**Product**
A corded robot that cleans the floors of private swimming pools by itself.

**Who needs it and why**
- Our customer is a large pool-equipment brand that needs an entry model. It reopens the price every year.
- Owners want to drop it in, leave it, and lift it out without help.

**Goals**
- Pools up to 9 m long with 60 m² of floor. In one 2-hour cycle it sweeps at least five times that area.
- Picks up sand and leaves. At least 15 m³/h of water passes its filter, which holds at least 3.5 litres of dirt.
- The owner empties it from above, without tools.
- A dealer can change the cable without opening anything sealed.

**Limits**
- At most 520 x 520 x 320 mm, and 11 kg dry without cable.
- Lifted with up to 16 litres of water inside: 300 N on any one grip.
- Hauled by its cable: 250 N.
- Works under 2.5 m of chlorinated or salt water (IP68), and lies in the sun between cycles.
- A child's test finger, 8.6 mm across, must not pass the water outlet.

**Must work with**
- The customer's poolside supply: 24 V, 5.8 A, 140 W, with the timer.
- Its 18 m floating cable, which ends in a moulded plug: round nose 13 mm, flange 36 x 15 x 4 mm, two holes for 4.2 mm screws 25 mm apart.

**Volume and cost**
- 12,000 a year.
- Factory cost at most €190 without supply and cable, with room for yearly reductions.

**Maker**
- A plastics moulder with its own assembly line.
- No mould may have more than two moving side cores.
- Assembly is by hand, with simple fixtures.

---

## What the pool, the supply and the owner ask

Five sweeps of 60 m² in 7,200 s need 0.042 m²/s. A 300 mm cleaning width then needs 0.14 m/s. I aim for twice that, because the robot finds its way by reversing and turning.

Three loads shape the structure. The robot with 16 litres of water weighs about 250 N, hence 300 N on one grip. The cable pulls with 250 N. When the filters block, I allow for 0.1 bar of suction on everything between them and the pump.

## Pump in the middle, a filter at each end

The jet blows upward and presses the robot down. One filter beside an off-centre pump would save a basket. But even at the full 520 mm length, with axles 410 mm apart, a jet 100 mm off centre puts (205 + 100)/410 = 74% of its thrust on one roller. The robot drives both ways, so I keep the pump central and put a filter at each end.

Each filter stands over a floor mouth of 120 x 20 mm, which slides by hand between 6 mm above the floor for sand and 18 mm for leaves. The pump sits after the filters, so leaves never reach its blades. The baskets lean 14° and lift out under two lids. Each holds about 2.1 litres.

Foam rollers, 110 x 300 mm and 350 mm apart, form both ends. A brush sweeps between the mouths.

## One traction motor, and the pump steers

Two traction motors would steer directly. At the size chosen here they draw 4.3 + 2 x 1.4 = 7.1 A with the pump, over the supply's 5.8 A. Two half-size motors would just fit the current, but add a gear train, a shaft seal and a motor bridge, which I left out for the cost aim. One motor drives both rollers and the brush.

To turn, the board stops the pump and restarts it in pulses, and a gyroscope reads the heading. Four foam floats displace 0.86 litre and trim the robot to an estimated 2.5 N in water. Skidding round then takes 0.5 x 2.5 N x 0.195 m = 0.24 N m, and each pump start gives 0.45 N m.

## From 3,000 rpm to 0.29 m/s

Three stages of 14 to 49 teeth and a belt from 16 to 22 teeth give 59 to 1: 51 rpm at the roller, or 0.29 m/s. The motor's 0.08 N m becomes 4.7 N m, and I count on 3 N m after losses. The board limits the peak to 4.5 N m.

The rollers' grip needs far less. The weight in water and the jet, worked out below, hold the robot down with about 2.5 + 9 = 11.5 N, so at a friction of 0.5 they slip at 11.5 x 0.5 x 0.055 = 0.3 N m. The rest is for wet foam, bending tracks and grit.

A jammed roller sets the gears' strength: 4.5/1.375/0.0245 = 134 N on the last pinion, and 134/(7.5 x 1 x 0.365) = 49 MPa at its roots. That gear is sintered steel; the fast one, with 3.5 times less torque, is acetal.

The belt spans the 184 mm from the output shaft to the rear roller, where gears would need several idlers. Rubber tracks link the rollers on both sides. A bevel pair turns the brush's crank at 210 rpm for an 8 mm stroke.

## Moving 17 m³/h

The propeller is 73 mm across in a 75 mm duct, with a pitch of 42 mm. At 2,800 rpm it would move 28 m³/h without slip, so 17 m³/h allows 40% for slip. It needs 0.28 N m, which is 82 W.

The outlet grille's gaps are at most 7.8 mm. Its bars leave about 2,540 mm² open, so the water leaves at 1.9 m/s and pushes down with 4.7 kg/s x 1.9 = 9 N. The grille costs pump head, but adds grip.

## A tub that resists its own pump

The chassis is the suction chamber, so its flat walls are the problem. The floor alone carries 313 x 212 mm x 0.01 MPa = 660 N. Thicker plastic would cool slowly and cost cycle time. I keep 3 mm and add hollow flutes in the side walls and ribs on the floor and end walls. Their sag at 0.1 bar is still to be calculated. The deck closes the tub at z = 218, on a rim that the shells' and handles' screws clamp.

## One dry case

Both motors, the spur gears and the board share one case of glass-filled PP, so no motor lead crosses water. Only two shafts leave it. At 2.5 m depth a 112 mm wide wall, 3.5 mm thick, sees about 0.5 x 0.025 x (112/3.5)² = 13 MPa.

The pump motor loses 103 - 82 = 21 W. Through 15.5 mm of plastic over its face that would take some 400 K, so it hangs from an aluminium cap in the water flow. The traction motor's 34 - 25 = 9 W lack such a path; its temperature must be measured.

## Lifting and hauling

Each handle's load acts at x = 205, its heel presses at 165.5 and its screws pull at 176.5. The two screws share 300 x 39.5/11 = 1,080 N. Each has 13.6 mm of full thread in the handle, at about 3 MPa in shear, and runs down through the deck to the chassis. The cable's plug is screwed to the chassis, so the sealed socket behind it takes no pull.

## Making 12,000 a year

This volume pays for moulds, and the cost aim decides how many. End shells, lids, louvre panels, side frames, covers and handles each fit both ends or sides when turned by 180°, so one mould serves two places. Only the bumpers need a mirrored mould.

- Outside: ASA, for the sun, with polycarbonate windows.
- Tub, deck and duct: ABS.
- Frames, handles and motor case: glass-filled PP, for stiffness.
- Wheels and pulleys: acetal.
- Roller tubes: cut from one PVC extrusion.
- Stub axles, pulley shafts and output shaft: stainless 316.

Draft is mostly 0.5 to 1°, and no mould has more than two slides. Motors, belt, bearings, bushes, seals, socket and screws are bought.

## Leads, assembly and service

The supply lead and four motor leads lie in loops under the motors, long enough to plug while gearbox and pump are outside the case. No two plugs on the board are alike.

Mouths, crank and brush go into the tub first, then the finished motor unit from above, the deck, upper shells, filters, lids, top cover, duct, door, side panels and handles. Louvre panels and lower shells follow from below. Rollers, belt and tracks go on with the tub in a nest, and the side frames close them in. The plug comes last.

With door and duct off, the pump lifts out through the deck.

## Check against the brief

- Sweep: 0.3 x 0.29 x 7,200 = 630 m², ten times the floor before turning time; missed once 0.2 litre of sand stops the turning, and to be tested with the split drive below.
- Reach: met; 18 m of cable covers the 11.2 m diagonal and 2.5 m depth.
- Sand and leaves: two mouth heights; pick-up to be tested.
- Flow: 17 m³/h by design, less with the slower pump below; to be tested.
- Dirt: met, about 4.2 litres.
- Emptying from above without tools: met.
- Lifting out alone: 250 N before it drains; to be tried.
- Cable change: met; two screws, and the case stays shut. The plug's nose, flange and holes fit as drawn; its contacts must be checked.
- Size: met, 468 x 460 x 280 mm.
- Mass: 9.5 kg estimated; to be weighed.
- Grip 300 N and cable 250 N: to be tested.
- Supply: missed; 5.7 A of 5.8 A when running, but the cable's 0.42 ohm adds 14 W to the motors' 137 W, over the 140 W, and its 2.4 V drop calls for 26.4 V, not the supply's 24 V. The pump must run slower, on the 21.6 V that are left. To be measured with the split drive; pump starts and jammed rollers, which the board must keep under 5.8 A, to be tested.
- IP68 at 2.5 m, sun, salt and chlorine (aluminium cap, stainless screws): to be tested.
- Test finger: met, 7.8 mm.
- Side cores: met, two at most.
- Volume: the processes suit 12,000 a year.
- Hand assembly: a nest serves, but the filters need ultrasonic welding, which the maker must confirm.
- Cost: not costed, nor are yearly reductions; shared moulds and the single traction motor serve it, but steering needs a second.

The weakest spot is steering. Above 0.45/(0.5 x 0.195) = 4.6 N in water the pump's kick no longer turns the robot, so 0.2 kg of error in the trim matters. Sand weighs about 1 kg per litre in water, so 0.2 litre of it has the same effect, long before the baskets are full. Before the model below is released, its rollers must be split in the middle, with a bearing between the halves, and each side driven by its own half-size motor, whose grip grows with the load, and it must have turned with 3.5 litres of sand in its baskets. The model still has the single traction motor and undivided rollers. The extra gear train, belt, bearings, seal and bridge have to be costed against the €190. With the pump stopped, much of the weight also rests on the bristles. The tracks have no cord, so they stretch if the front roller jams; whether their teeth then jump has to be worked out.

design.py (build123d, millimetres) builds the pieces and their assembly, and ends with product, the parts list, where each made piece names the folder of its shop programs. Its other words: bodies: what moves as one, the first standing still; joins: how the copies of a body hold; joints: a tree, each at 0 in the pose drawn; stops: copies that meet at the end of a range; loops: pins that close a linkage; couples: gears, screws, belts and cables; rolls: how it runs on the floor; cables: drawn only; order: each copy with the way it comes from, and how far; show: about six seconds of the product at work; along: threaded on before the wire is fixed; bends: pressed aside as the other moves; in_place: wound, tied or threaded where it sits; limbs: a latch, tab or flap that bends as part of its piece; yearly: how many are made in a year; spec: the ratings, loads, sizes and flows of such a product; drives: what moves each axis. Part 1 of 4:

FILE: design.py
"""Corded floor-cleaning pool robot: two foam rollers on tracks, a propeller pump and two top-access filters."""

import math
from functools import cache

from build123d import *


# General
WALL, DRAFT, GAP = 3, 1, 0.5
CORNER_R, ROOT_R, SHUT_LEAN = 1.5, 0.8, 3.5  # inside radii between walls and at the roots of ribs; the lean of faces on which a mould's halves shut
PILOT = {2.9: 2.35, 3.5: 2.8, 4.2: 3.4}  # by thread-forming screw
CLEAR = {2.9: 3.2, 3.5: 3.8, 4.2: 4.6}
BOSS = {2.9: 6.4, 3.5: 7.4, 4.2: 8.8}
SLOT_PLAY = 1.2  # of the far holes in a long pattern, for the mouldings' shrinkage
WASHER_D, WASHER_T = 12, 1  # ISO 7093 M4
SHAFT_D, SHAFT_FLAT = 8, 1.5
RUNNING_D = SHAFT_D - 0.05  # a shaft in its plain bush
BUSH, UPPER_BUSH, LOWER_BUSH, BUSH_T = (SHAFT_D, 10, 15), (10, 10, 18), (12, 9, 20), 1  # flanged plain bushes: bore, length, flange; wall
BUSH_OD = SHAFT_D + 2 * BUSH_T

# Rollers and wheels; x is measured outward from the middle
ROLLER_D, ROLLER_L, ROLLER_Y, ROLLER_PHASE = 110, 300, 175, 65.5
AXLE_Z = ROLLER_D / 2
TUBE_D, TUBE_WALL, TUBE_RIBS, TUBE_RIB, TUBE_NOTCH = 62, 2.5, 12, (1.6, 1.3), 7
SLEEVE_BORE = 61  # stretched over the tube
PORT_R = 14  # screw ports in the tube
WHEEL_X, WHEEL_L, WHEEL_FLANGE, WHEEL_BORE = 163, 37.5, (70, 3.5), 42
CAP_D, CAP_L, CAP_HUB = 74, 8, 7.5
FLOOD_D, FLOOD_R, FLOOD_ANGLE = 9, 13.5, 60  # holes through wheels and caps, by which the rollers fill and drain
AXLE_L, AXLE_HEAD = 27, (12, 2)

# Belt: HTD 8M. Of a tooth or groove: half its width at the foot and at the shoulder, and the depths of shoulder and tip
PITCH, PITCH_DEPTH, WHEEL_TEETH, PULLEY_TEETH, PULLEY_PHASE = 8, 0.7, 22, 16, -4.5
HTD_TOOTH, HTD_GROOVE = (2.9, 2.37, 1.56, 3.38), (3.05, 2.55, 1.7, 3.6)
BELT_X, BELT_W, BELT_BACK, DRIVE_Z = 167.4, 10, 1.55, 111.3  # belt 8M-520
PULLEY_X, PULLEY_L, PULLEY_FLANGE, PULLEY_POCKET = 165.3, 43.9, (46, 1.8), 26.5
SHAFT_X, SHAFT_L, TONGUE_L, CROSS_PIN, CROSS_PIN_X = 145.5, 74.5, 7.5, (3, 16), 207.2
COUPLING_X, COUPLING_D, COUPLING_SLOT, COUPLING_WEB = -135.5, 18, (5.1, 7.3, 0.6), 2  # a slot's width, depth and lead-in

# Tracks: 105 teeth, whose pitch holds in the middle of the band, where plain rubber keeps its length
TRACK_X, TRACK_W, TRACK_PITCH, TRACK_BAND, LUGS, LUG_H = 178, 22, 8.75, 6.6, 76, 5
TRACK_TOOTH, TRACK_RIB = (2.4, 1.7, 1.9, 2.9), 2.5  # a rib along the outer edge runs between the wheels' teeth and their caps, and keeps the track in line
GUIDES, GUIDE_D, GUIDE_HUB, GUIDE_POST = [(46, 125), (-46, 119.5)], 26, 13, 10  # y, z on the right side
GUIDE_PRESS = 1.5  # the guide wheels press so far into the track's path, which tensions it

# Body: pairs are (in the middle, at the bezels)
BODY_Y = 207
BODY_HALF, BODY_TOP, BODY_BOTTOM, BILGE_R = (192, 175), (279, 256), (113, 136), (24, 38)
CROWN_R, KEEL_R, SHOULDER_R, BEZEL_R = 1100, 3000, 43, 4
SEAM_Z, SEAM_RISE = 205, 0.14
SEAM_Y, SEAM_X, DOOR_X, DOOR_Y = 73.5, 137, 78, 71.7
VENTS = [(40, 199, 3), (121, 198, 3), (167, 187, 4)]  # x, y, diameter
CHEEK_X, CHEEK_Y, CHEEK = 152, 157, [(188, 100), (186, 137), (170, 173), (120, 165), (77, 164), (0, 170)]  # y, z of the side cover's seam
GRILLE_D, GRILLE_SPOKES, GRILLE_RINGS, GRILLE_BAR = 72, 12, (17, 27), 2.4  # no gap passes an 8 mm finger
HATCH, DOOR_HOOK, NAIL_NOTCH = (140, 118), (45.2, 12), (30, 12)  # the opening under the door; y and width of its hooks; room for a nail under its edges
DOOR_TONGUE, DOOR_SCREW, DOOR_SEAT, DOOR_FOOT = (118, 36), (-104, 0), 271.6, 269.6  # reach and width; x, y; z of the screw's head and under its well
SCOOP_X, SCOOP_Y, SCOOP_Z = 166, 40, 211
SCOOP_RIM, SCOOP_RIM_Z, SCOOP_PROUD = (100, 36), 208, 1
PANEL_SCREW, PANEL_SEAT = (33, 181), 174  # y, z; x
WINDOW_LAND = 1.2  # on the edge over each of the handle's feet

# Louvre recess
RECESS_HALF, RECESS_TOP, RECESS_BOTTOM, RECESS_R, RECESS_Y, RECESS_WALL = 155.5, 237, 151, 25, 181, 2.5
SLATS, SLAT_Y, SLAT_TOP, SLAT_PITCH = 6, 196, (221, 217), (11.5, 9)
UPRIGHT_PITCH, UPRIGHT_PAIR = 65, 6

# Lids
LID_REAR, LID_FRONT, LID_HALF = 77, (188, 181), (169, 166, 158)
LID_PROUD, BEAD, PANE, LID_OPEN = 1, 3.5, 2, 104
PANE_REAR = LID_REAR + BEAD + 0.7  # the pane's rear edge leaves room for the stub of its gate
REBATE_R = 0.35  # it clears the pane's edge
LID_VENT, LID_VENT_D = (0, -85), 3
LID_GRIP = (-163, -168)  # a notch for a fingertip, beside a magnet
HINGE_X, HINGE_Y, HINGE_Z, HINGE_D, HINGE_W = 102, 83, 267.5, 6.5, 12
TAIL_X, TAIL_W, TAIL_L, TAIL_TOP, TAIL_RIB = 89.5, 13, 15, 1, 2.6  # the lids' stop tails
STOP_Y, STOP_Z, STOP_T = 5.4, -12, 2.6  # their stops on the deck, from the hinge
TAB_Y, TAB_W, TAB_L = (108, 146), 12, 9.5
MAGNET, MAGNET_SPOT, MAGNET_Z, MAGNET_GAP = (6, 3), (144, 164), 240, 0.3

# Handles
HANDLE_SIDE = [(160, 263), (188, 270), (210, 280), (226, 254), (203, 237), (195, 225), (193, 210)]  # x, z
HANDLE_Y, GRIP_Y, GRIP_X, GRIP_Z, HANDLE_R, HANDLE_ENDS = 69, 47, 190, 246, 20, (164, 225)
HANDLE_SCREW, HANDLE_SEAT = (176.5, 58), 236
HANDLE_FOOT, HANDLE_DOWEL = (165.5, 182, 9.6), (170, 4.3)  # from x, to x, width; x and diameter

# Side covers: x, nose y, nose radius, z over the nose, z at the step's foot, z on the step, z in the middle
FENDER = [(164, 220, 34, 108, 137, 180, 186), (190, 217, 32, 100, 128, 159, 165), (208, 214, 30, 97, 124, 145, 153), (226, 211, 28, 95, 122, 128, 138)]
COVER_X, FENDER_Y, STEP_Y = 226, 195, (89, 80)
SKIRT_Z, NOTCH_Y, NOTCH_Z, LEG_Y, LEG_Z = 45, 52, 52, 197, 66
ARCH = [(166, 103), (171, 94), (184, 89), (204, 85), (211, 77), (212, 66)]  # x, z
FACET, FACET_DEPTH = [(194, 93), (230, 90), (230, 152), (194, 146)], 1  # x, y of the sunk panel on each slope
COVER_HOLE = (27.5, 109, 4.5)  # y, z, diameter
COVER_SCREWS = [(158, 75), (156, 53)]  # y, z

# Bumpers
BUMPER = [(160, 90), (181, 85), (197, 72), (210, 66), (215, 53), (209, 37), (192, 28), (168, 28), (145, 39), (134, 60), (141, 80)]  # y, z
BUMPER_ROWS = [(214, 1, 1), (223, 0.965, 0.975), (230, 0.84, 0.91), (234, 0.6, 0.74)]  # x, scale in y and z
BUMPER_CENTRE, BUMPER_WALL = (150, 63), 2.5
BUMPER_PEGS, BUMPER_PEG_D = [(147, 65), (173, 70)], 5

# Side frames
FRAME_X, FRAME_HUB = 210.5, 220
FRAME_OUTLINE = [(60, 47), (191, 43), (191, 68), (160, 88), (62, 118), (52, 137)]  # y, z
PILLARS, PILLAR_SEAT = [(35, 58), (100, 74)], 172  # y, z; x

# Chassis and deck
TUB_X, TUB_R, FLOOR_Z, SHELF_Z, RIM_Z = 160, 10, 32, 124, 218
TUB_Y = (106, 134, 153, 171)  # at the floor, under the shelf, on the shelf, at the rim
RIM_LUG, RIM_SCREW, WING_SCREW = [(154, 49), (183, 49), (183, 92), (176.5, 157), (154, 157)], (169.5, 149), (175, 88)
WING_TAB = (170, 179.7, 13.6)  # from x, to x, width
# The tub is the pump's suction side, and blocked filters put 0.1 bar on it
FLUTE_Y, FLUTE, FLUTE_Z = (22.5, 80), (15, 12), (190, 213)  # hollow ribs in the side walls: depth and width; where they run out
FLOOR_RIBS, FLOOR_RIB_Z, END_RIBS = (20, 73, 117), 62, (20, 57.5, 95)  # x, top, x
RIM_FLANGE, RIM_TONGUE = 5.5, (2.7, 5)  # along the end walls: how far it stands out; width and height
WEEPS, WEEP_D = [(98, 0), (130, 50)], 3
CHIN_SCREWS = [(-110, 143.5), (0, 143.5), (110, 143.5)]
DECK_Z, DECK_X = 250, 156.5
TOP_SCREW = (146, 30)
DECK_RIBS, DECK_RIB_H, GUSSET_Y = (57, 78), 28, (52, 65)
DUCT_D, DUCT_WALL, DUCT_Z, DUCT_FLANGE, DUCT_SCREW, PUMP_PORT = 75, 2.8, (232, 274.5), 104, 42, 95
DUCT_LEG = (4.8, 4.2)  # at its root; its hole in the pump's cap
FLOAT, FLOAT_X = (70, 112, 12), 93
TRIM_FLOAT, TRIM_X = (86, 112, 35), 96  # under the deck; with them the robot weighs 2.5 N in water

# Filters, mouths and flaps
FILTER_Y, FILTER_Z, FILTER_LEAN, FILTER_DEPTH, FILTER_WALL = 130, 239.5, 14, 172, 2
FILTER_TOP, FILTER_FOOT, FILTER_FLANGE = (244, 68), (234, 48), (268, 80, 2.5)
CLOTH, CLOTH_X, CLOTH_TOP = (106, 152, 0.8), 57.5, 8
FILTER_WINDOW, FILTER_BARS = (45, 39, 6), (6, 12)  # width, height and corner; the upright and the level bars between the windows
FIN_EDGE, FIN_VEE = (22, 23.8), 0.7  # y of the fins' edges, at the floor and under the bail; depth of the vee along them
FILTER_KEY = (20, 128, 2.4, 25)  # y, reach, thickness, length
BAIL, BAIL_Y, BAIL_Z = (8, 3.6), 28, (-12, 14)  # width and thickness; over its legs; foot and crest
DIVIDER_T, DIVIDER_Z, FINGER_NOTCH = 2.4, (-125, -4), (36, 20)  # the bail's web: thickness; foot and top; width and depth of its notch
MOUTH, MOUTH_WALL, MOUTH_Y, MOUTH_Z, MOUTH_H, MOUTH_TRAVEL, MOUTH_POST = (120, 20), 1.5, 82, 18, 38, 12, 69
THROAT_H, DETENT_X, DETENT = 9.8, 38, (1.2, 0.85, 12)  # bead: radius, height, length
FLAP, FLAP_SCREW, FLAP_BAR = (132, 40, 2), (50, 4.8), (9, 3)
INLET_EDGE, DRAIN_EDGE = -21.3, 22

# Sealed motor unit
CASE_X, CASE_W, CASE_H, CASE_Z, CASE_R, CASE_WALL, CASE_DRAFT = (-106, 62), 88, 112, 138, 14, 3.5, 0.6
CASE_FLANGE, CASE_SCREWS = 4, [(48, 78), (55.5, 138), (48, 198)]
CASE_BOLTS = [(0, CASE_Z + way * (CASE_H / 2 + 11.5)) for way in (1, -1)]
CORD, GROOVE = 2.5, (3.3, 1.95)  # O-ring cord; its groove's width and depth
FEET, FOOT_Z, FOOT_T, FOOT_W = [(-117, 22), (73, 22)], 80.5, 3.5, 15
CABLE_Z, CABLE_D, SOCKET_D, SOCKET_L, SOCKET_REACH = 180, 8, 16, 12, 18  # panel socket M16 x 1.5
SOCKET_RING, SOCKET_GROOVE = (18, 2), (2.6, 1.5)  # O-ring: bore and cord; its groove's width and depth
SOCKET_HEX, SOCKET_RIB, NUT_GAP = 24, (16, 2.4, 3), 24  # the socket's flange across flats; length, root and height of the ribs beside it; the spigot's gap over its nut
PLUG_D, PLUG_SEAT, PLUG_FLANGE, PLUG_SCREW, PLUG_SLEEVE = 13, 172, (36, 15, 4), 12.5, 32
MODULE, PINION_TEETH, GEAR_TEETH, SHIFT, BACKLASH = 1, 14, 49, 0.25, 0.16
TRAIN_ANGLES = (115, 25, 165)  # from the output shaft to the motor
GEAR_X, PINION_L, GEAR_L, GEAR_PIN = (-103.5, -95.2, -87.5), 8, 6, (4, 36)
THRUST_LAND = (6.2, 1)  # diameter and height: the fast gear runs on it, inside the stub of its gate
GEAR_BUSH = (8, 4)  # sintered bronze, one in each end of the slow gear
PLATE_X, PLATE_T, PLATE_SCREWS = -76, 3.5, [(33, 94), (34, 183)]
SEAL, SEAL_X = (22, 7), -121  # lip seal 8 x 22 x 7
BIG_BEARING, SMALL_BEARING, BEARING_X, BEARING_PRESS = (22, 7), (16, 5), -111.6, 0.06  # 608 and 688
OUTPUT_X, OUTPUT_COLLAR, COLLAR_FLAT = -142.5, 10, 0.8
TRACTION, TRACTION_PILOT, TRACTION_PCD, TRACTION_SHAFT = (42, 41), (22, 2), 32, (5, 15)
TRACTION_FLAT, PINION_BORE = 0.5, 5.04
PUMP, PUMP_PILOT, PUMP_PCD, PUMP_Z, PUMP_SHAFT = (57, 75), (22, 2), 38, 197, 58
TRACTION_SOCKET, PUMP_SOCKET, SOCKET_H = ((-13, 0), 7, 18), ((0, 16), 24, 8), 6  # on the motors' backs: spot and size
TURRET_D, TURRET_Z, POST, PUMP_CAP, CAP_LEG_X = 64, 208, 29, (92, 4.5), 41
PROPELLER_D, PROPELLER_Z, PROPELLER_HUB, PROPELLER_PITCH, BLADES, BLADE_SPAN, BLADE_T = 73, 241, (15, 17), 42, 3, 84, 2.2
BLADE_ROOT = 4  # a blade's thickness at the hub, from where it tapers to the tip
BOARD, BOARD_R, BOARD_X, BOARD_HOLE = (76, 100, 1.6), 8, 51.6, (31, 42)
PLUGS = {"supply": (-12, 43), "pump": (-31, 9), "pump hall": (-31, -22), "traction": (31, 9), "traction hall": (31, -22)}  # on the board

# Oscillating brush
BEVEL_MODULE, BEVEL_TEETH, BEVEL_FACE = 1.5, (42, 14), 8
CRANK_X, CRANK_TOP, THROW, ECCENTRIC_D = -138, 77.4, 4, 22
LINK_Z, LINK_T, BRUSH_PIN_X, BRUSH_PIN_D = 26, 5.6, -91, 8
BRUSH, BRUSH_POST, STRIP, STRIP_Y, TUFTS = (200, 30), 55, (196, 4, 5), 10.5, 28
BRISTLE_L = 19  # 1.3 more than their room, so the floor bends them aside
STRIP_HOOKS, STRIP_HOOK = (-78, 0, 78), (12, 0.45)  # x; width and barb

# Worked out
MESH = MODULE * (PINION_TEETH + GEAR_TEETH) / 2
TEETH_END, GUIDE_X = TRACK_X + TRACK_W - TRACK_RIB - 0.4, TRACK_X + TRACK_W / 2
GUIDE_END = GUIDE_X - GUIDE_HUB / 2 - 0.3
DECK_TOP = RIM_Z + WALL
WALL_BUSH_X = PULLEY_X - 0.3 - BUSH_T
BRUSH_Z = LINK_Z - 0.3 - WALL
UPPER_BUSH_Z, LOWER_BUSH_Z = CRANK_TOP - 0.3 - BUSH_T, FLOOR_Z + BUSH_T
CRANK_STEP = UPPER_BUSH_Z - UPPER_BUSH[1]


# ---------------------------------------------------------------- shared features

def rise(length, angle=DRAFT):
    return abs(length) * math.tan(math.radians(angle))


def polar(r, angle, centre=(0, 0)):
    return centre[0] + r * math.cos(math.radians(angle)), centre[1] + r * math.sin(math.radians(angle))


def corners(*spots):
    """Each (a, b, ...) mirrored in a and in b."""
    return [(i * a, j * b, *rest) for a, b, *rest in spots for i in (1, -1) for j in (1, -1)]


def both(*spots):
    """Each (a, ...) mirrored in a."""
    return [(i * a, *rest) for a, *rest in spots for i in (1, -1)]


def across(x):
    """The plane at x, with y and z as its coordinates."""
    return Plane.YZ.offset(x)


def along(y):
    """The plane at y, with x and z as its coordinates."""
    return Plane.XZ.offset(-y)


def level(z):
    return Plane.XY.offset(z)


def box(x0, x1, y0, y1, z0, z1):
    return Solid.make_box(abs(x1 - x0), abs(y1 - y0), abs(z1 - z0), Plane((min(x0, x1), min(y0, y1), min(z0, z1))))


def peg(plane, spot, d, length, draft=0.5):
    """A round boss or core pin, d across on the plane, that narrows by its draft; a negative length runs against the normal."""
    foot = Plane(plane.from_local_coords(spot), x_dir=plane.x_dir, z_dir=plane.z_dir * math.copysign(1, length))
    if not draft:
        return Solid.make_cylinder(d / 2, abs(length), foot)
    return Solid.make_cone(d / 2, d / 2 - rise(length, draft), abs(length), foot)


def tube(plane, spot, d, bore, length, draft=0.5):
    """A cored boss. Its bore opens at the narrow end, which lies on the plane if the draft is negative."""
    core = peg(plane.offset(length), spot, bore, -length) if draft > 0 else peg(plane, spot, bore, length)
    return peg(plane, spot, d, length, draft) - core


def seat(plane, spot, d, length):
    """A straight bore with a lead-in at the plane."""
    return peg(plane, spot, d, length, 0) + peg(plane, spot, d + 0.7, math.copysign(0.6, length), 30)


def waisted(z0, z1, d, land):
    """A long bore on the z axis: straight in the middle, where two core pins meet, and drafted toward both ends."""
    run = (z1 - z0 - land) / 2
    return peg(level(z0 + run), (0, 0), d, land, 0) + [peg(level(z), (0, 0), d, length, -0.6) for z, length in ((z0 + run, -run), (z1 - run, run))]


def flatted(plane, d, flat, length, draft=0):
    """A round with one flat, on the side of the plane's y, that narrows by its draft."""
    rows = []
    for z, less in ((0, 0), (length, rise(length, draft))):
        r, y = d / 2 - less, d / 2 - flat - less
        x = math.sqrt(r * r - y * y)
        rows.append(Wire([arc(plane.offset(z), (x, y), (0, -r), (-x, y)), *chain(plane.offset(z), [(-x, y), (x, y)])]))
    return Solid.make_loft(rows, ruled=True) if draft else prism(rows[0], plane, length)


def ring_of(count, r, start=0, centre=(0, 0)):
    return [polar(r, start + k * 360 / count, centre) for k in range(count)]


def half_turn(*shapes):
    """The shapes, and their twins at the other end or side."""
    return [*shapes, *[shape.rotate(Axis.Z, 180) for shape in shapes]]


def oblong(plane, spot, w, h, r=0):
    if not r:
        return plane * Pos(*spot) * Wire.make_rect(w, h)
    centres = [(w / 2 - r, h / 2 - r), (r - w / 2, h / 2 - r), (r - w / 2, r - h / 2), (w / 2 - r, r - h / 2)]
    edges = []
    for k, centre in enumerate(centres):
        edges += [Edge.make_circle(r, Plane(centre), 90 * k, 90 * k + 90), Edge.make_line(polar(r, 90 * k + 90, centre), polar(r, 90 * k + 90, centres[(k + 1) % 4]))]
    return plane * Pos(*spot) * Wire(edges)


def pad(plane, spot, w, h, r, length, draft=DRAFT):
    """A block or pocket, w x h on the plane with corners r, that narrows by its draft."""
    less = rise(length, draft)
    return Solid.make_loft([oblong(plane, spot, w, h, r), oblong(plane.offset(length), spot, w - 2 * less, h - 2 * less, r and max(r - less, 0.3))], ruled=True)


def shut_steel(plane, x0, x1, w, high, draft=0):
    """Steel that reaches down to the plane. Its side at x0 forms the piece; the other three shut on the mould's other half."""
    rows = []
    for z in (0, high):
        a, b = x0 - rise(z, draft), x1 + rise(z, SHUT_LEAN)
        rows.append(oblong(plane.offset(z), ((a + b) / 2, 0), b - a, w + 2 * rise(z, SHUT_LEAN)))
    return Solid.make_loft(rows, ruled=True)


def slotted(plane, spot, d, length, turn=0, draft=0.5):
    """A hole as peg cuts it, drawn out by the slot's play along the plane's x."""
    rows, x = [], SLOT_PLAY / 2
    for z in (0, length):
        row, r = Plane(plane.offset(z).location * Pos(*spot) * Rot(Z=turn)), d / 2 - rise(z, draft)
        rows.append(Wire([edge for i in (1, -1) for edge in (arc(row, (i * x, -i * r), (i * (x + r), 0), (i * x, i * r)), *chain(row, [(i * x, i * r), (-i * x, i * r)]))]))
    return Solid.make_loft(rows, ruled=True)


def inside_corners(part, where=lambda spot: True):
    """The edges along which two faces meet in a sharp inside corner, and whose middles lie where asked."""
    beside, edges = {}, []
    for face in part.faces():
        for edge in face.edges():
            middle = edge @ 0.5
            if edge in beside and where(middle) and face.normal_at(middle).cross(beside[edge].normal_at(middle)).dot(edge % 0.5) < -0.5:
                edges.append(edge)
            beside[edge] = face
    return edges


def polygon(plane, points, r=0):
    wire = Wire.make_polygon([(*p, 0) for p in points])
    return plane * (wire.fillet_2d(r, wire.vertices()) if r else wire)


def prism(wire, plane, length):
    return Solid.extrude(Face(wire), plane.z_dir * length)


def slab(plane, points, length, r=0):
    return prism(polygon(plane, points, r), plane, length)


def spline(plane, points, **how):
    return plane * Edge.make_spline([Vector(*p) for p in points], **how)


def chain(plane, points):
    return [plane * Edge.make_line(a, b) for a, b in zip(points, points[1:])]


def arc(plane, a, b, c):
    return plane * Edge.make_three_point_arc(a, b, c)


def cove(plane, corner, start, end, length):
    """A straight fillet between two walls that leave the corner at these angles, with its middle on the plane."""
    half, way, foot = math.radians(end - start) / 2, (start + end) / 2, plane.offset(-length / 2)
    a, b = (polar(CORNER_R / math.tan(half), angle, corner) for angle in (start, end))
    return prism(Wire([arc(foot, a, polar(CORNER_R / math.sin(half) - CORNER_R, way, corner), b), *chain(foot, [b, polar(-1, way, corner), a])]), foot, length)


# ---------------------------------------------------------------- the body's skin

def oval(y, half, mid, top, bottom, upper_r, lower_r, keel_r=KEEL_R):
    """A crowned section of the body, widest at the height mid."""
    edges = []
    for high, r, crown, power, lean in ((top - mid, upper_r, -CROWN_R, 2, 0), (bottom - mid, lower_r, keel_r, 2.7, rise(mid - bottom))):
        turns = [math.radians(a) for a in (0, 4, 14, 30, 48, 66, 82)] if power > 2 else [math.radians(a) for a in (0, 12, 26, 42, 58, 74, 88)]
        side = [(half - r + r * math.cos(t) ** (2 / power) - lean * math.sin(t) ** (2 / power), math.sin(t) ** (2 / power)) for t in turns]
        side += [((half - r) * f, 1) for f in (0.86, 0.64, 0.34)]
        side = [(x, mid + (high + x * x / (2 * crown)) * f) for x, f in side]
        points = [*side, (0, mid + high), *[(-x, z) for x, z in side[::-1]]]
        steps = [0, 8, 18, 30, 42, 54, 65, 84, 116, 160, 210]
        ways = [Vector(-rise(1), way * math.copysign(1, high)) for way in (1, -1)]
        edges.append(spline(along(y), points, tangents=ways, parameters=steps + [420 - s for s in steps[-2::-1]], scale=False))
    return Wire(edges)


def seam_z(y):
    return SEAM_Z + SEAM_RISE * (BODY_Y - (abs(y) if abs(y) > 54 else 27 + y * y / 108))


def flow(sizes, y, power, inset):
    """A size of the body between its middle and a bezel, moved in square to the surface."""
    t, span = abs(y) / BODY_Y, sizes[1] - sizes[0]
    return sizes[0] + span * t ** power + inset * math.hypot(1, span * power * t ** (power - 1) / BODY_Y)


@cache
def skin(inset=0):
    """The body as one solid, running on past both bezels."""
    return Solid.make_loft([oval(y, flow(BODY_HALF, y, 2, -inset), seam_z(y), flow(BODY_TOP, y, 2, -inset), flow(BODY_BOTTOM, y, 8, inset), SHOULDER_R - inset, flow(BILGE_R, y, 2, -inset)) for y in range(-216, 217, 27)])


def skin_z(x, y, inset=0):
    return max(p.Z for p, _ in skin(inset).find_intersection_points(Axis((x, y, 0), (0, 0, 1))))


def skin_x(y, z, inset=0):
    return max(p.X for p, _ in skin(inset).find_intersection_points(Axis((0, y, z), (1, 0, 0))))


def end_zone(side, inset=0, past=0):
    """The room of the front end's upper (side 1) or lower (-1) shell: from its bezel back to the middle panels."""
    front, rear, far = inset - BODY_Y, past - SEAM_Y - GAP, SEAM_Z + side * 100
    seam = lambda y: SEAM_Z + SEAM_RISE * (BODY_Y + y) + side * (0.3 - past)
    return slab(across(-250), [(front, seam(front)), (rear, seam(rear)), (rear, far), (front + rise(100), far)], 500)


@cache
def end_body(side, inset=0, past=0):
    """The solid form of an end shell, with its bezel's edge rounded."""
    with BuildPart() as body:
        add(skin(inset))
        add(end_zone(side, inset, past), mode=Mode.INTERSECT)
        bezel = body.faces().filter_by(GeomType.PLANE).sort_by(Axis.Y)[0]
        fillet(bezel.edges().filter_by(GeomType.LINE, reverse=True), BEZEL_R - inset)
    return body.part


def recess(y, grow):
    return oval(y, RECESS_HALF + grow, SEAM_Z, RECESS_TOP + grow, RECESS_BOTTOM - grow, RECESS_R + grow, RECESS_R + 3 + grow, 1500)


def recess_body(*rows):
    return Solid.make_loft([recess(y, grow) for y, grow in rows], ruled=True)


def bezel_opening():
    return recess_body((-BODY_Y - 5, 1.5), (-BODY_Y + 5, 1.5))


def cheek_zone(grow=0):
    """Where the right side cover takes over from the body's shells."""
    rim = [(y + grow, z + grow) for y, z in CHEEK[:3]]
    crest = [rim[2], *[(y, z + grow) for y, z in CHEEK[3:]]]
    plane = across(CHEEK_X - grow)
    edges = chain(plane, [*[(-y, z) for y, z in rim[::-1]], *rim]) + [spline(plane, crest + [(-y, z) for y, z in crest[-2::-1]])]
    return prism(Wire(edges), plane, 90)


def lid_outline(z, inset):
    rear, corner, front = -LID_REAR - inset, -LID_FRONT[1] + inset, -LID_FRONT[0] + inset
    a, b, c = (half - inset for half in LID_HALF)
    waist, plane = -128, level(z)
    wire = Wire([*chain(plane, [(-a, rear), (a, rear)]), arc(plane, (a, rear), (b, waist), (c, corner)), arc(plane, (c, corner), (0, front), (-c, corner)), arc(plane, (-c, corner), (-b, waist), (-a, rear))])
    return Face(wire).fillet_2d(max(8 - inset, 3), wire.vertices()).outer_wire()


def lid_zone(inset, draft=0):
    if draft:
        return Solid.make_loft([lid_outline(z, inset + math.tan(math.radians(draft)) * (z - 255)) for z in (225, 290)], ruled=True)
    return prism(lid_outline(225, inset), Plane.XY, 65)


def filter_plane(height=0):
    """Square to the front filter, at a height over the underside of its flange."""
    lean = math.radians(FILTER_LEAN)
    return Plane((0, -FILTER_Y, FILTER_Z), x_dir=(1, 0, 0), z_dir=(0, -math.sin(lean), math.cos(lean))).offset(height)


# ---------------------------------------------------------------- shells and covers

def lid_opening():
    return lid_zone(-1) + box(-LID_HALF[0] - 0.5, LID_HALF[0] + 0.5, -LID_REAR - 12, 0, 225, 290)


def make_upper_shell():
    with BuildPart() as shell:
        add(end_body(1))
        add(end_body(1, WALL, 2), mode=Mode.SUBTRACT)
        add([tube(level(DECK_TOP), (x, -y), BOSS[4.2], PILOT[4.2], 40, -0.5) & skin(WALL / 2) for x, y in both(RIM_SCREW, WING_SCREW)])
        add([bezel_opening(), lid_opening(), pad(level(225), LID_GRIP, 16, 22, 6, 50, 0)], mode=Mode.SUBTRACT)
        add([peg(level(228), (x, -y), d, 40, 0) for x, y, d in both(*VENTS)], mode=Mode.SUBTRACT)
    return shell.part


def tub_room():
    """What the lower shell leaves to the chassis and the side covers."""
    return [*half_turn(cheek_zone(GAP)), box(-TUB_X, TUB_X, -TUB_Y[1], 0, 100, 150)]


def wing_bracket(y):
    """A tab under the chassis' rim, on two ribs of the right wall"""
    (x0, x1, w), top, foot = WING_TAB, RIM_Z - WALL, 160
    side = [(x1 + 11, foot), (x1 + rise(top - WALL - foot, SHUT_LEAN), foot), (x1, top - WALL), (x0, top - WALL), (x0, top), (x1 + 11, top)]
    ribs = slab(along(y + w), side, 2 * w) & pad(level(foot), (x1, y), 40, w, 0, top - foot, 0.55)
    return ribs - [pad(level(top), (x1 + 10, y), 20, w - 5, 0, foot - top, 0.55), peg(level(top), (WING_SCREW[0], y), CLEAR[4.2], -WALL, 0)]


def make_lower_shell():
    spots = [(x, -y) for x, y in CHIN_SCREWS]
    with BuildPart() as shell:
        add(end_body(-1))
        add(end_body(-1, WALL, 2), mode=Mode.SUBTRACT)
        add([peg(level(SHELF_Z), spot, 14, -14, -DRAFT) & skin(WALL / 2) for spot in spots])
        add([wing_bracket(i * -WING_SCREW[1]).rotate(Axis.Z, 90 - 90 * i) & skin(WALL / 2) for i in (1, -1)])
        add([peg(level(SHELF_Z - WALL), spot, 9.2, -14, -DRAFT) for spot in spots], mode=Mode.SUBTRACT)
        add([bezel_opening(), *tub_room(), *[peg(level(SHELF_Z + 1), spot, CLEAR[4.2], -6, 0) for spot in spots]], mode=Mode.SUBTRACT)
    return shell.part


def slat(k):
    middle, end = (top - k * pitch for top, pitch in zip(SLAT_TOP, SLAT_PITCH))
    reach, rows = RECESS_HALF + 5, []
    for y, t in ((-SLAT_Y, 0.8), (-RECESS_Y + 1, 1.05)):
        edges = [spline(along(y), [(-reach, end + s), (0, middle + s), (reach, end + s)]) for s in (t, -t)]
        rows.append(Wire(edges + [chain(along(y), [(x, end - t), (x, end + t)])[0] for x in (-reach, reach)]))
    return Solid.make_loft(rows, ruled=True)


def make_louvre_panel():
    front, flange, back = -BODY_Y + 1, -BODY_Y + WALL + 1.2, -RECESS_Y + RECESS_WALL
    with BuildPart() as panel:
        add(recess_body((front, 1.25), (flange, 1.3)))
        add(recess_body((flange, 4), (flange + 2, 3.9)))
        add(recess_body((flange + 2, 2.1), (back, 0.5)))
        add(recess_body((front - 1, 0.05), (-RECESS_Y, -1.8)), mode=Mode.SUBTRACT)
        inside = recess_body((-SLAT_Y - 1, 0.5), (-RECESS_Y + 1.5, -0.7))
        uprights = [pad(along(-RECESS_Y + 1), (k * UPRIGHT_PITCH + s * UPRIGHT_PAIR / 2, 195), 1.8, 100, 0, 4) for k in range(-2, 3) for s in (-1, 1)]
        add([slat(k) & inside for k in range(SLATS)])
        fillet(inside_corners(panel.part, lambda spot: spot.Y > -SLAT_Y), RECESS_WALL / 4)
        add([upright & inside for upright in uprights])
        add([pad(along(back - 1), (x, 192), 2, 40, 0, -22) - tub_body() for x in (-100, 0, 100)])  # ribs that bear on the chassis
    return panel.part


def top_foot(inset=0):
    """The step at the cover's right end, as a solid that reaches inward."""
    edge = SEAM_X - inset
    side = [(100, 285), (edge - 0.2, 285), (edge + 0.3, DECK_Z + WALL - inset), (TOP_SCREW[0] + 7, DECK_Z + WALL - inset), (TOP_SCREW[0] + 7, 240), (100, 240)]
    return slab(along(SEAM_Y), side, 2 * SEAM_Y) & top_foot_room(90)


def top_foot_room(x):
    """From x outward, as wide as the foot, which tapers toward the deck."""
    return shut_steel(level(DECK_Z), x, 200, 2 * TOP_SCREW[1] + 24, 40)


def door_zone(grow, y):
    """The door's outline, out to y, with the tongue for its screw."""
    reach, w = DOOR_TONGUE
    with BuildSketch(level(255)) as outline:
        Rectangle(2 * (DOOR_X + grow), 2 * y)
        with Locations((-DOOR_X, 0)):
            SlotOverall(2 * (reach - DOOR_X + grow), w + 2 * grow)
        fillet([v for v in outline.vertices() if abs(v.X + DOOR_X + grow) < 0.01 and abs(v.Y) < w], 8 - grow)
    return Solid.extrude(outline.sketch.face(), (0, 0, 35))


def door_room(depth):
    return door_zone(GAP / 2, 80) - skin(depth)


def make_top_cover():
    """Its middle is sunk to a ledge, on which the door lies."""
    with BuildPart() as cover:
        add(box(-SEAM_X, SEAM_X, -SEAM_Y, SEAM_Y, 240, 290))
        add(skin(), mode=Mode.INTERSECT)
        add(skin(WALL) - door_zone(4, DOOR_Y), mode=Mode.SUBTRACT)
        add([skin(2 * WALL), door_room(WALL + 0.1), pad(level(255), (0, 0), *HATCH, 6, 35, 0)], mode=Mode.SUBTRACT)
        add([pad(level(255), (0, j * DOOR_Y), *NAIL_NOTCH, 3, 35, 0) for j in (1, -1)], mode=Mode.SUBTRACT)
        add([peg(level(DOOR_FOOT), DOOR_SCREW, 13, -2.4, 3), peg(level(DOOR_FOOT), DOOR_SCREW, BOSS[2.9], -7.3)])
        add([peg(level(DOOR_FOOT), DOOR_SCREW, 10.2, 4, -3), peg(level(DOOR_FOOT), DOOR_SCREW, PILOT[2.9], -8)], mode=Mode.SUBTRACT)
        add(half_turn((top_foot() - top_foot(WALL)) & skin(WALL / 2)))
        fillet(inside_corners(cover.part, lambda spot: abs(spot.X) > SEAM_X - 2 * WALL and abs(spot.Y) < 1 and spot.Z < skin_z(SEAM_X, 0, WALL * 0.8)), CORNER_R)
        # fingers that shut the lids' pins in their cradles
        over = HINGE_Z + HINGE_D / 2 + 0.15
        finger = [(SEAM_Y - 8, over - 0.8), (SEAM_Y, over - 0.8), (SEAM_Y + 2, over), (HINGE_Y + 2.5, over), (HINGE_Y + 2.2, over + 2.3), (SEAM_Y - 2, over + 2.5), (SEAM_Y - 8, over + 0.5)]
        add([slab(across(x - HINGE_W / 2 + 1), [(j * y, z) for y, z in finger], HINGE_W - 2) for x in (-HINGE_X, HINGE_X) for j in (1, -1)])
        add([peg(level(DECK_Z - 1), spot, CLEAR[3.5], 6, 0) for spot in corners(TOP_SCREW)], mode=Mode.SUBTRACT)
    return cover.part


def door_hook():
    """It snaps under the duct's flange, and its back slopes at 30 degrees, so that a pull on the door frees it."""
    (y, w), z = DOOR_HOOK, DECK_Z
    side = [(y - 2.6, 277), (y + 1.1, 277), (y + 0.9, 267), (y, 266), (y, z - 0.1), (y + 0.8, z - 1.5), (y + 0.8, z - 2), (y - 0.8, z - 5.3), (y - 2.1, z - 5.3)]
    return slab(across(-w), side, 2 * w) & pad(level(277), (0, y), w, 20, 0, -35, 0.55)


def make_door():
    """It carries the outlet's grille, and opens the way to the pump."""
    outside, top = DUCT_D + 2 * DUCT_WALL, DUCT_Z[1] + 0.2
    with BuildPart() as door:
        add(door_zone(-GAP / 2, DOOR_Y))
        add(skin(), mode=Mode.INTERSECT)
        add(skin(WALL), mode=Mode.SUBTRACT)
        add([peg(level(277), (0, 0), outside + 5, top - 280, DRAFT), *half_turn(door_hook()), peg(level(DOOR_FOOT), DOOR_SCREW, 9.6, 3, -3)])
        add([peg(level(top), (0, 0), outside + 1.2, -4, -DRAFT), peg(level(DOOR_SEAT), DOOR_SCREW, 6.4, 5, -3), peg(level(DOOR_FOOT), DOOR_SCREW, CLEAR[2.9], 3, 0)], mode=Mode.SUBTRACT)
        with BuildSketch(level(270)):
            Circle(GRILLE_D / 2)
            for r in GRILLE_RINGS[::-1]:
                Circle(r + GRILLE_BAR / 2, mode=Mode.SUBTRACT)
                Circle(r - GRILLE_BAR / 2)
            Circle(8, mode=Mode.SUBTRACT)
            with PolarLocations(GRILLE_D / 4, GRILLE_SPOKES):
                Rectangle(GRILLE_D / 2 + 2, GRILLE_BAR, mode=Mode.SUBTRACT)
        extrude(amount=15, mode=Mode.SUBTRACT)
    return door.part


def scoop(inset=0):
    """The finger room under the handle."""
    rows = [oblong(across(x - inset), (0, z - inset + 60), 2 * (y + inset), 120, r + inset) for x, y, z, r in ((SCOOP_X, SCOOP_Y - 3, SCOOP_Z, 14), (SCOOP_X + 30, SCOOP_Y + 4, SCOOP_Z - 18, 22))]
    room = Solid.make_loft(rows, ruled=True)
    return room.fillet(CORNER_R + inset, room.faces().sort_by(Axis.X)[0].edges())


def handle_windows():
    """Their upper edges end in a land, under the handle."""
    x, y = HANDLE_FOOT[0] - 1, HANDLE_SCREW[1]
    top, sill = skin_z(x, y) - WINDOW_LAND, HANDLE_SEAT + 4
    return [slab(along(j * y + 6), [(SEAM_X, sill), (200, sill), (200, 290), (x, 290), (x, top), (SEAM_X, top)], 12) for j in (1, -1)]


def make_side_panel(cable=False):
    with BuildPart() as panel:
        add(box(SEAM_X + GAP, 200, -SEAM_Y, SEAM_Y, 140, 290))
        add(skin(), mode=Mode.INTERSECT)
        add(pad(across(180), (0, SCOOP_RIM_Z), *SCOOP_RIM, 17, 20) & skin(-SCOOP_PROUD))
        add(skin(WALL) - scoop(WALL), mode=Mode.SUBTRACT)
        fillet(inside_corners(panel.part, lambda spot: spot.X < skin_x(spot.Y, spot.Z, WALL / 2)), CORNER_R)
        add(scoop(), mode=Mode.SUBTRACT)
        add(peg(across(PANEL_SEAT), PANEL_SCREW, 13.6, 25, -DRAFT) & skin(WALL / 2))
        add(peg(across(PANEL_SEAT + WALL), PANEL_SCREW, 8.6, 25, -DRAFT), mode=Mode.SUBTRACT)
        add([cheek_zone(GAP), *handle_windows(), peg(across(PANEL_SEAT - 1), PANEL_SCREW, CLEAR[4.2], 6, 0)], mode=Mode.SUBTRACT)
        if cable:  # a notch through which the cable's plug is drawn
            add(pad(across(180), (0, CABLE_Z - 10), PLUG_FLANGE[0] + 2, PLUG_FLANGE[1] + 22, 5, 20, -DRAFT), mode=Mode.SUBTRACT)
    return panel.part


def make_cable_panel():
    return make_side_panel(cable=True)


def funnel(grow=0, past=0):
    """The lid's collar, which closes the top of the filter."""
    foot, top = FILTER_FLANGE[2] + 0.3 - past, 42
    return Solid.make_loft([oblong(filter_plane(z), (0, 0.21 * (z - 3)), 2 * (127 + 0.85 * (z - 3) + 1.3 * grow), 2 * (31 + 0.27 * (z - 3) + grow), 8 + grow) for z in (foot, top)], ruled=True)


def hinge_notches(grow=0):
    return [box(x - HINGE_W / 2 - grow, x + HINGE_W / 2 + grow, -HINGE_Y - 7.5 - grow, -60, 255, 290) for x in (-HINGE_X, HINGE_X)]


def window_tabs():
    """At each of the window's tabs: a plane on the pane's top edge, with x outward and z upward."""
    edge, planes = lid_outline(0, BEAD + 0.3), []
    for y in TAB_Y:
        spot = max(edge.intersect(Plane.XZ.offset(y)).vertices(), key=lambda v: v.X)
        out = edge.tangent_at(edge.param_at_point(spot)).cross(Vector(0, 0, 1))
        out *= math.copysign(1, out.X)
        planes += [Plane((i * spot.X, -y, skin_z(spot.X, -y, -LID_PROUD)), x_dir=(i * out.X, out.Y, 0), z_dir=(0, 0, 1)) for i in (1, -1)]
    return planes


def tab_pockets():
    """Slots for the tabs, each with a flat land that its barb hooks under."""
    foot = level(0.1 - TAB_L)
    slots = [plane * shut_steel(foot.offset(-1).rotated((0, 0, 180)), -0.3, 2.9, TAB_W + 0.4, TAB_L + 3, DRAFT) for plane in window_tabs()]
    lands = [plane * pad(foot, (0.7, 0), 2.6, TAB_W + 4, 0, TAB_L - 4.2, -2) for plane in window_tabs()]
    return slots, lands


def lid_tail(x):
    """A ribbed tongue under the top cover, which swings down against the deck's stop as the lid opens."""
    turn = math.radians(LID_OPEN)
    tip, heel = [(-run, (run * math.cos(turn) + STOP_Y) / -math.sin(turn)) for run in (TAIL_L, 2.6)]
    tongue = [(-TAIL_L, TAIL_TOP), (-5.7, TAIL_TOP), (-5.7, 5), (heel[0] - 0.15, 5), heel, tip]
    rib = [(-11.5, -1), (-5, -1), (-5, 5), (14, 5), (14, -6), (0, -8), (-5.5, -7.5), (-11.5, -2.5)]
    parts = []
    for side, middle, w in ((tongue, x, TAIL_W), *[(rib, x + i * (TAIL_W - TAIL_RIB) / 2, TAIL_RIB) for i in (1, -1)]):
        drafted = pad(level(HINGE_Z + 5), (middle, -HINGE_Y), w, 40, 0, -14, 0.55)
        parts.append(slab(across(middle - w), [(-HINGE_Y - out, HINGE_Z + up) for out, up in side], 2 * w) & drafted)
    return (parts[0] + parts[1:]) & skin(2.2)


def lid_vent():
    return peg(level(260), LID_VENT, LID_VENT_D, 25, 0)


def make_lid():
    slots, lands = tab_pockets()
    magnets = [(x, -y) for x, y in both(MAGNET_SPOT)]
    with BuildPart() as lid:
        add(lid_zone(0, DRAFT))
        add(skin(-LID_PROUD), mode=Mode.INTERSECT)
        add([skin(WALL + 0.6), lid_zone(BEAD) - [skin(PANE - LID_PROUD + 0.1), *hinge_notches(BEAD)]], mode=Mode.SUBTRACT)
        fillet(inside_corners(lid.part), REBATE_R)
        add(funnel(2.5) & skin(2.2))
        fillet(inside_corners(lid.part, lambda spot: spot.Z < skin_z(spot.X, spot.Y, WALL)), CORNER_R)
        add([tube(level(MAGNET_Z), spot, MAGNET[0] + 4, MAGNET[0] - 1.5, 20, -0.5) & skin(2.2) for spot in magnets])
        add([*lands, lid_tail(-TAIL_X), lid_tail(TAIL_X)])
        between_ribs = lambda spot: abs(abs(spot.X) - TAIL_X) < TAIL_W / 2 - 1 and spot.Y < -LID_REAR - 2 and spot.Z < skin_z(spot.X, spot.Y, WALL)
        fillet(inside_corners(lid.part, between_ribs), ROOT_R)
        add([funnel(0, 1), *slots, *hinge_notches(), lid_vent(), *[seat(level(MAGNET_Z), spot, MAGNET[0] + 0.1, MAGNET[1] + MAGNET_GAP) for spot in magnets]], mode=Mode.SUBTRACT)
        add([peg(across(x - HINGE_W / 2 - 2.2), (-HINGE_Y, HINGE_Z), HINGE_D, HINGE_W + 4.4, 0) & skin(0.15 - LID_PROUD) for x in (-HINGE_X, HINGE_X)])
    return lid.part


def tab_room(x):
    """From x outward, as wide as a tab, which tapers to its tip."""
    return shut_steel(level(-TAB_L - 3), x, 8, TAB_W - 2 * rise(3, SHUT_LEAN), TAB_L + 11)


def make_window():
    hook = [(-1.8, 3), (0.05, 3), (0.15, -TAB_L), (0.9, -TAB_L), (0.8, -TAB_L - 0.6), (-0.2, -TAB_L - 3), (-1.4, -TAB_L - 3)]
    with BuildPart() as window:
        add(lid_zone(BEAD + 0.3))
        add(skin(-LID_PROUD), mode=Mode.INTERSECT)
        add([skin(PANE - LID_PROUD), box(-200, 200, -PANE_REAR, 0, 225, 290), lid_vent(), *hinge_notches(BEAD + 0.3)], mode=Mode.SUBTRACT)
        add([(plane * (slab(along(TAB_W), hook, 2 * TAB_W) & tab_room(-3))) & skin(0) for plane in window_tabs()])
    return window.part


@cache
def handle_body(inset=0):
    """The handle as a solid loop, open far downward."""
    (x0, z0), (x1, z1), (x2, z2), (x3, z3) = HANDLE_SIDE[:4]
    lean = (x3 - x2) / (z2 - z3)
    tip = lambda z: x2 + lean * (z2 - z) - inset * math.hypot(1, lean)
    outer = [oblong(level(z), ((tip(z) + 100) / 2, 0), tip(z) - 100, 2 * (HANDLE_Y - inset + rise(240 - z, 2) * math.copysign(1, 240 - z)), HANDLE_R - inset) for z in (200, 285)]
    top = [(x0 - 10, z0 - 1), (x0, z0), (x1, z1), (x2, z2), (x2 + 40, z2 + 22)]
    top = [(x, z - inset * 1.07) for x, z in top]
    with BuildPart() as body:
        add(Solid.make_loft(outer, ruled=True))
        add(pad(level(285), (GRIP_X - 50 + inset, 0), 102, 2 * (GRIP_Y + inset + 1), 10 + inset, -90, 1.5), mode=Mode.SUBTRACT)
        add(prism(Wire([spline(along(100), top), *chain(along(100), [top[-1], (top[-1][0], 190), (top[0][0], 190), top[0]])]), along(100), 200), mode=Mode.INTERSECT)
        crest = body.faces().filter_by(GeomType.EXTRUSION)[0]
        fillet([e for e in crest.edges() if e.center().X > x0], WALL + CORNER_R - inset)
    return body.part


def handle_underside():
    (x3, z3), *belly = HANDLE_SIDE[3:]
    belly = [(x3 + 11, z3 + 7), (x3, z3), *belly]
    plane = along(100)
    return prism(Wire([spline(plane, belly), *chain(plane, [belly[-1], (BODY_HALF[0] - 0.3, belly[-1][1]), (BODY_HALF[0] - 0.6, 227), (140, 227), (140, 180), (280, 180), (280, belly[0][1]), belly[0]])]), plane, 200)


def finger_room():
    return pad(level(200), (GRIP_X - 10, 0), 44, 2 * GRIP_Y + 9.6, 0, GRIP_Z - 200)


def handle_foot(y):
    """A cored block, ribbed to both walls of the leg: its screw pulls, and its heel presses on the deck"""
    (x0, x1, w), (dowel, d), sole = HANDLE_FOOT, HANDLE_DOWEL, level(HANDLE_SEAT)
    ribs = [pad(sole, (x, y), 1.8, 20, 0, 45, -0.55) - skin(-0.4) for x in (dowel + 1, x1 - 4)]
    foot = pad(sole, ((x0 + x1) / 2, y), x1 - x0, w, 4, 45, -0.55) + ribs
    socket = peg(sole, (dowel, y), d, 45) if y > 0 else slotted(sole, (dowel, y), d, 45, 90)  # one dowel locates the handle, and the other only turns it
    return (foot & handle_body(WALL / 2)) - [peg(sole, (HANDLE_SCREW[0], y), PILOT[4.2], 45), socket]


def make_handle():
    with BuildPart() as handle:
        add(handle_body())
        add([handle_body(WALL), handle_underside(), finger_room(), skin(-0.4)], mode=Mode.SUBTRACT)
        add(box(*HANDLE_ENDS, -100, 100, 200, 300), mode=Mode.INTERSECT)
        add([handle_foot(j * HANDLE_SCREW[1]) for j in (1, -1)])
        add(peg(level(262), (GRIP_X + 11, 0), 2.5, 25, 0), mode=Mode.SUBTRACT)  # air vent
    return handle.part


def fender_section(row, inset):
    x, nose, r, low, foot, step, crest = row
    nose, r = nose - inset, r - inset
    slope = math.atan2(foot - low, FENDER_Y - STEP_Y[0])
    lift = inset * 1.3
    height = lambda y: low - inset * 1.05 + (FENDER_Y - y) * math.tan(slope)
    centre = (nose - r, height(nose - r) - r / math.cos(slope))
    start, bend, end = (polar(r, a, centre) for a in (0, 45 - math.degrees(slope) / 2, 90 - math.degrees(slope)))
    stair = [end, (STEP_Y[0] - inset * 0.8, height(STEP_Y[0] - inset * 0.8)), (STEP_Y[1] - inset * 0.8, step - lift)]
    plane, flip = across(x), lambda points: [(-y, z) for y, z in points[::-1]]
    return Wire([*chain(plane, [(-nose, 10), (nose, 10), start]), arc(plane, start, bend, end), *chain(plane, stair), arc(plane, stair[-1], (0, crest - lift), flip(stair)[0]),
                 *chain(plane, flip(stair)), arc(plane, *flip([start, bend, end])), *chain(plane, [(-nose, start[1]), (-nose, 10)])])


def fender_loft(inset=0):
    return Solid.make_loft([fender_section(row, inset) for row in FENDER])

@cache
def fender(inset=0):
    """The side cover's flared skirt as a solid."""
    with BuildPart() as body:
        add(fender_loft(inset))
        if inset:
            add(box(COVER_X - inset, 240, -250, 250, 0, 200), mode=Mode.SUBTRACT)
        fillet(body.faces().sort_by(Axis.X)[-1].edges().filter_by(lambda e: e.center().Z > 20), WALL - inset / 2)
    return body.part


def wheel_arch():
    plane = along(250)
    return prism(Wire([spline(plane, ARCH), *chain(plane, [ARCH[-1], (ARCH[-1][0] + 1, 0), (100, 0), (100, 200), (ARCH[0][0] - 1, 200), ARCH[0]])]), plane, 500)


def skirt_line(x, grow=0):
    """All that lies under the side cover's lower edge."""
    half = [(NOTCH_Y - 5, NOTCH_Z), (NOTCH_Y + 5, SKIRT_Z), (LEG_Y - 12, SKIRT_Z), (LEG_Y, SKIRT_Z + 9), (LEG_Y + 1, LEG_Z), (240, LEG_Z), (240, 0)]
    half = [(y + grow, z - grow) for y, z in half]
    return polygon(across(x), half + [(-y, z) for y, z in half[::-1]])


def chassis_notch():
    x = ARCH[0][0] + 0.5
    return pad(across(x), (0, 150), 2 * CHEEK_Y, 100, 0, 140 - x, -SHUT_LEAN)


def facets():
    floor = Pos(1, 0, -FACET_DEPTH) * fender_loft()
    return [slab(level(95), [(x, j * y) for x, y in FACET], 45) - floor for j in (1, -1)]


def make_side_cover():
    with BuildPart() as cover:
        add(fender())
        add([wheel_arch(), prism(skirt_line(100), across(100), 150), skin(WALL / 2), *facets()], mode=Mode.SUBTRACT)
        add(skin() & cheek_zone())
        fillet(inside_corners(cover.part, lambda spot: ARCH[0][0] + 2 < spot.X < BODY_HALF[0] and spot.Z > BODY_BOTTOM[0]), CORNER_R)
        add([skin(WALL), fender(WALL), chassis_notch()], mode=Mode.SUBTRACT)
        holes = [COVER_HOLE, *[(*spot, CLEAR[3.5]) for spot in COVER_SCREWS], *[(*spot, BUMPER_PEG_D + 0.1) for spot in BUMPER_PEGS]]
        add([peg(across(COVER_X - 5), (y, z), d, 10, 0) for y, z, d in both(*holes)], mode=Mode.SUBTRACT)
    return cover.part


@cache
def bumper_body(inset=0):
    """The front right bumper as a solid."""
    cy, cz = BUMPER_CENTRE
    rows = []
    for (x, ky, kz), sink in zip(BUMPER_ROWS, (0.4, 0.3, 0.6, 1)):
        spots = [Vector((y - cy) * ky, (z - cz) * kz) for y, z in BUMPER]
        spots = [v - v.normalized() * inset for v in spots]
        rows.append(Wire([spline(across(x - inset * sink), [(-cy - v.X, cz + v.Y) for v in spots], periodic=True, parameters=list(range(len(spots) + 1)))]))
    return Solid.make_loft(rows)


def behind_cover():
    return box(200, COVER_X, -240, 0, 5, 120) - Solid.make_loft([skirt_line(x, 0.3 + rise(COVER_X - x, SHUT_LEAN)) for x in (200, COVER_X)], ruled=True)


@cache
def make_bumper():
    r, inside = BUMPER_PEG_D / 2, COVER_X - WALL - 0.1
    with BuildPart() as bumper:
        add(bumper_body())
        add([bumper_body(BUMPER_WALL), behind_cover()], mode=Mode.SUBTRACT)
        for y, z in BUMPER_PEGS:  # barbed pegs
            stem = peg(across(inside), (-y, z), 2 * r, 12, 0) + Solid.make_cone(r + 0.45, r - 0.5, 3, Plane((inside, -y, z), z_dir=(-1, 0, 0)))
            add((stem - peg(across(inside - 4), (-y, z), 2, 20, 0)) & bumper_body(BUMPER_WALL / 2))
    return bumper.part


def make_mirrored_bumper():
    with BuildPart() as bumper:
        add(mirror(make_bumper(), Plane.XZ, mode=Mode.PRIVATE))
    return bumper.part


# ---------------------------------------------------------------- chassis, deck and water path

def tub_x(z):
    return TUB_X - rise(RIM_Z - z)


@cache
def tub_body(inset=0):
    """The sump and the wider tub over it, each rounded at its floor."""
    row = lambda z, y: oblong(level(z), (0, 0), 2 * (tub_x(z) - inset), 2 * (y - inset * 1.04), TUB_R - inset)
    lean, lap = (TUB_Y[1] - TUB_Y[0]) / (SHELF_Z - FLOOR_Z), 10
    lower = Solid.make_loft([row(FLOOR_Z + inset, TUB_Y[0] + lean * inset), row(SHELF_Z + lap, TUB_Y[1] + lean * lap)], ruled=True)
    upper = Solid.make_loft([row(SHELF_Z + inset, TUB_Y[2] + 0.2 * inset), row(RIM_Z, TUB_Y[3])], ruled=True)
    lower, upper = (body.fillet(WALL + CORNER_R - inset, body.faces().sort_by(Axis.Z)[0].edges()) for body in (lower, upper))
    return lower + upper


def rim_lugs(z):
    return [slab(level(z), [(i * x, j * y) for x, y in RIM_LUG], WALL, 3) for i in (1, -1) for j in (1, -1)]


def web(plane, points, z, height, root=2.4):
    """An upright rib about the plane, with its root at z, drafted over its height."""
    size = (root, 400) if plane.z_dir.X else (400, root)
    return slab(plane.offset(-2), points, 4) & pad(level(z), tuple(plane.origin)[:2], *size, 0, height, 0.55)


def handle_gusset(y):
    top = RIM_Z - WALL / 2
    return web(along(y), [(TUB_X - 2, top - 32), (RIM_LUG[1][0] - 1, top), (TUB_X - 2, top)], top, -32)


def flutes(inset=0):
    """Hollow ribs up both side walls, open to the outside and through the floor."""
    (deep, w), ribs = FLUTE, []
    for y in [j * y for y in FLUTE_Y for j in (1, -1)]:
        rows = []
        for z, depth in ((FLOOR_Z, deep), (FLUTE_Z[0], deep), (FLUTE_Z[1], WALL)):
            half = lambda x: w / 2 - inset - rise(z - FLOOR_Z, 0.55) + rise(x - tub_x(FLOOR_Z) + deep, 2)
            tip, out = tub_x(z) - depth + inset, TUB_X + 2
            rows.append(polygon(level(z), [(x, y + j * half(x)) for x, j in ((tip, -1), (out, -1), (out, 1), (tip, 1))]))
        ribs.append(Solid.make_loft(rows, ruled=True))
    return half_turn(*ribs)


def floor_rib(x):
    """From well to well, or from wall to wall. Under the motor unit it has two horns, which lead its feet in and centre them."""
    root, top = FLOOR_Z + WALL / 2, FLOOR_RIB_Z
    ends = [MOUTH_Y - MOUTH[1] / 2 - 5] * 2 if abs(x) < MOUTH_POST + 10 else [TUB_Y[0] - 1, TUB_Y[0] + 7.5]
    half = [(ends[0], root), (ends[1], top)]
    for y in [y + FOOT_W / 2 for at, y in FEET if at == x]:
        half += [(y + 16, top), (y + 4.5, FOOT_Z + 7), (y + 2, FOOT_Z + 7), (y + 0.1, FOOT_Z + FOOT_T), (y - 0.1, FOOT_Z - 10)]
    return web(across(x), half + [(-y, z) for y, z in half[::-1]], root, FOOT_Z + 8 - root, WALL)


def end_rib(x):
    """It braces the rear wall on the shelf, and leads the filter's foot over the shelf's edge."""
    root, top = SHELF_Z + WALL / 2, RIM_Z - 5
    return web(across(x), [(TUB_Y[1] - 2.1, root), (TUB_Y[2] - 1, root), (TUB_Y[3] - 2, top), (TUB_Y[3] - 7.5, top)], root, top - root, WALL)


def rim_flange():
    """Along the rear wall. Its tongue stands outside the deck's edge, so suction draws the joint shut."""
    length, (w, high) = 2 * (TUB_X - TUB_R - 1), RIM_TONGUE
    return [box(-length / 2, length / 2, TUB_Y[3] - 2, TUB_Y[3] + RIM_FLANGE, RIM_Z - WALL, RIM_Z), pad(level(RIM_Z), (0, TUB_Y[3] + 0.2 + w / 2), length - 2, w, 0, high, 4)]


def plug_seat():
    """On the left wall: a collar round the cable's plug, and two bosses that take the cable's pull."""
    wall, reach = across(1 - tub_x(CABLE_Z)), tub_x(CABLE_Z) - 1 - PLUG_SEAT
    return [peg(wall, (0, CABLE_Z), PLUG_D + 6, reach), *[tube(wall, spot, BOSS[4.2] + 0.3, PILOT[4.2], reach) for spot in both((PLUG_SCREW, CABLE_Z))]]


def rim_screws():
    return corners(HANDLE_SCREW, RIM_SCREW, WING_SCREW)


def throat():
    """The front mouth's guide in the floor."""
    w, h = (size + 2 * MOUTH_WALL + 0.5 for size in MOUTH)
    return pad(level(FLOOR_Z + THROAT_H), (0, -MOUTH_Y), w, h, 4, -THROAT_H, 0.5)


def inlet_well():
    """The wall round the front mouth, on which the filter's floor closes."""
    w, h, foot = 2 * MOUTH_POST + 22, MOUTH[1] + 12.6, FLOOR_Z + WALL
    with BuildPart() as well:
        add(pad(level(foot), (0, -MOUTH_Y), w, h, 6, 50, 0.5))
        add(pad(level(foot), (0, -MOUTH_Y), w - 6, h - 6, 3, 51, -0.5), mode=Mode.SUBTRACT)
        add(pad(level(foot), (0, -MOUTH_Y), MOUTH[0] + 8.5, h - 3, 3, THROAT_H - WALL, 0.5))
        add([tube(level(foot), (x, -MOUTH_Y), BOSS[3.5], PILOT[3.5], MOUTH_Z + MOUTH_H - foot) for x in (-MOUTH_POST, MOUTH_POST)])
        split(bisect_by=filter_plane(-FILTER_DEPTH - 0.2), keep=Keep.BOTTOM)
    return well.part


def crank_bore():
    """With a seat for a bush at each end."""
    spot, (bore, length, flange) = (CRANK_X, 0), LOWER_BUSH
    return [peg(level(FLOOR_Z), spot, flange + 0.4, BUSH_T, 0), seat(level(LOWER_BUSH_Z), spot, bore + 2 * BUSH_T, length), peg(level(FLOOR_Z), spot, bore + 1.5, CRANK_STEP - FLOOR_Z, 0.6),
            seat(level(UPPER_BUSH_Z), spot, UPPER_BUSH[0] + 2 * BUSH_T, -UPPER_BUSH[1] - 1)]


def motor_posts():
    return [(x, j * y) for x, y in FEET for j in (1, -1)]


def drain_screws():
    return corners((FLAP_SCREW[0], DRAIN_EDGE + FLAP_SCREW[1]))
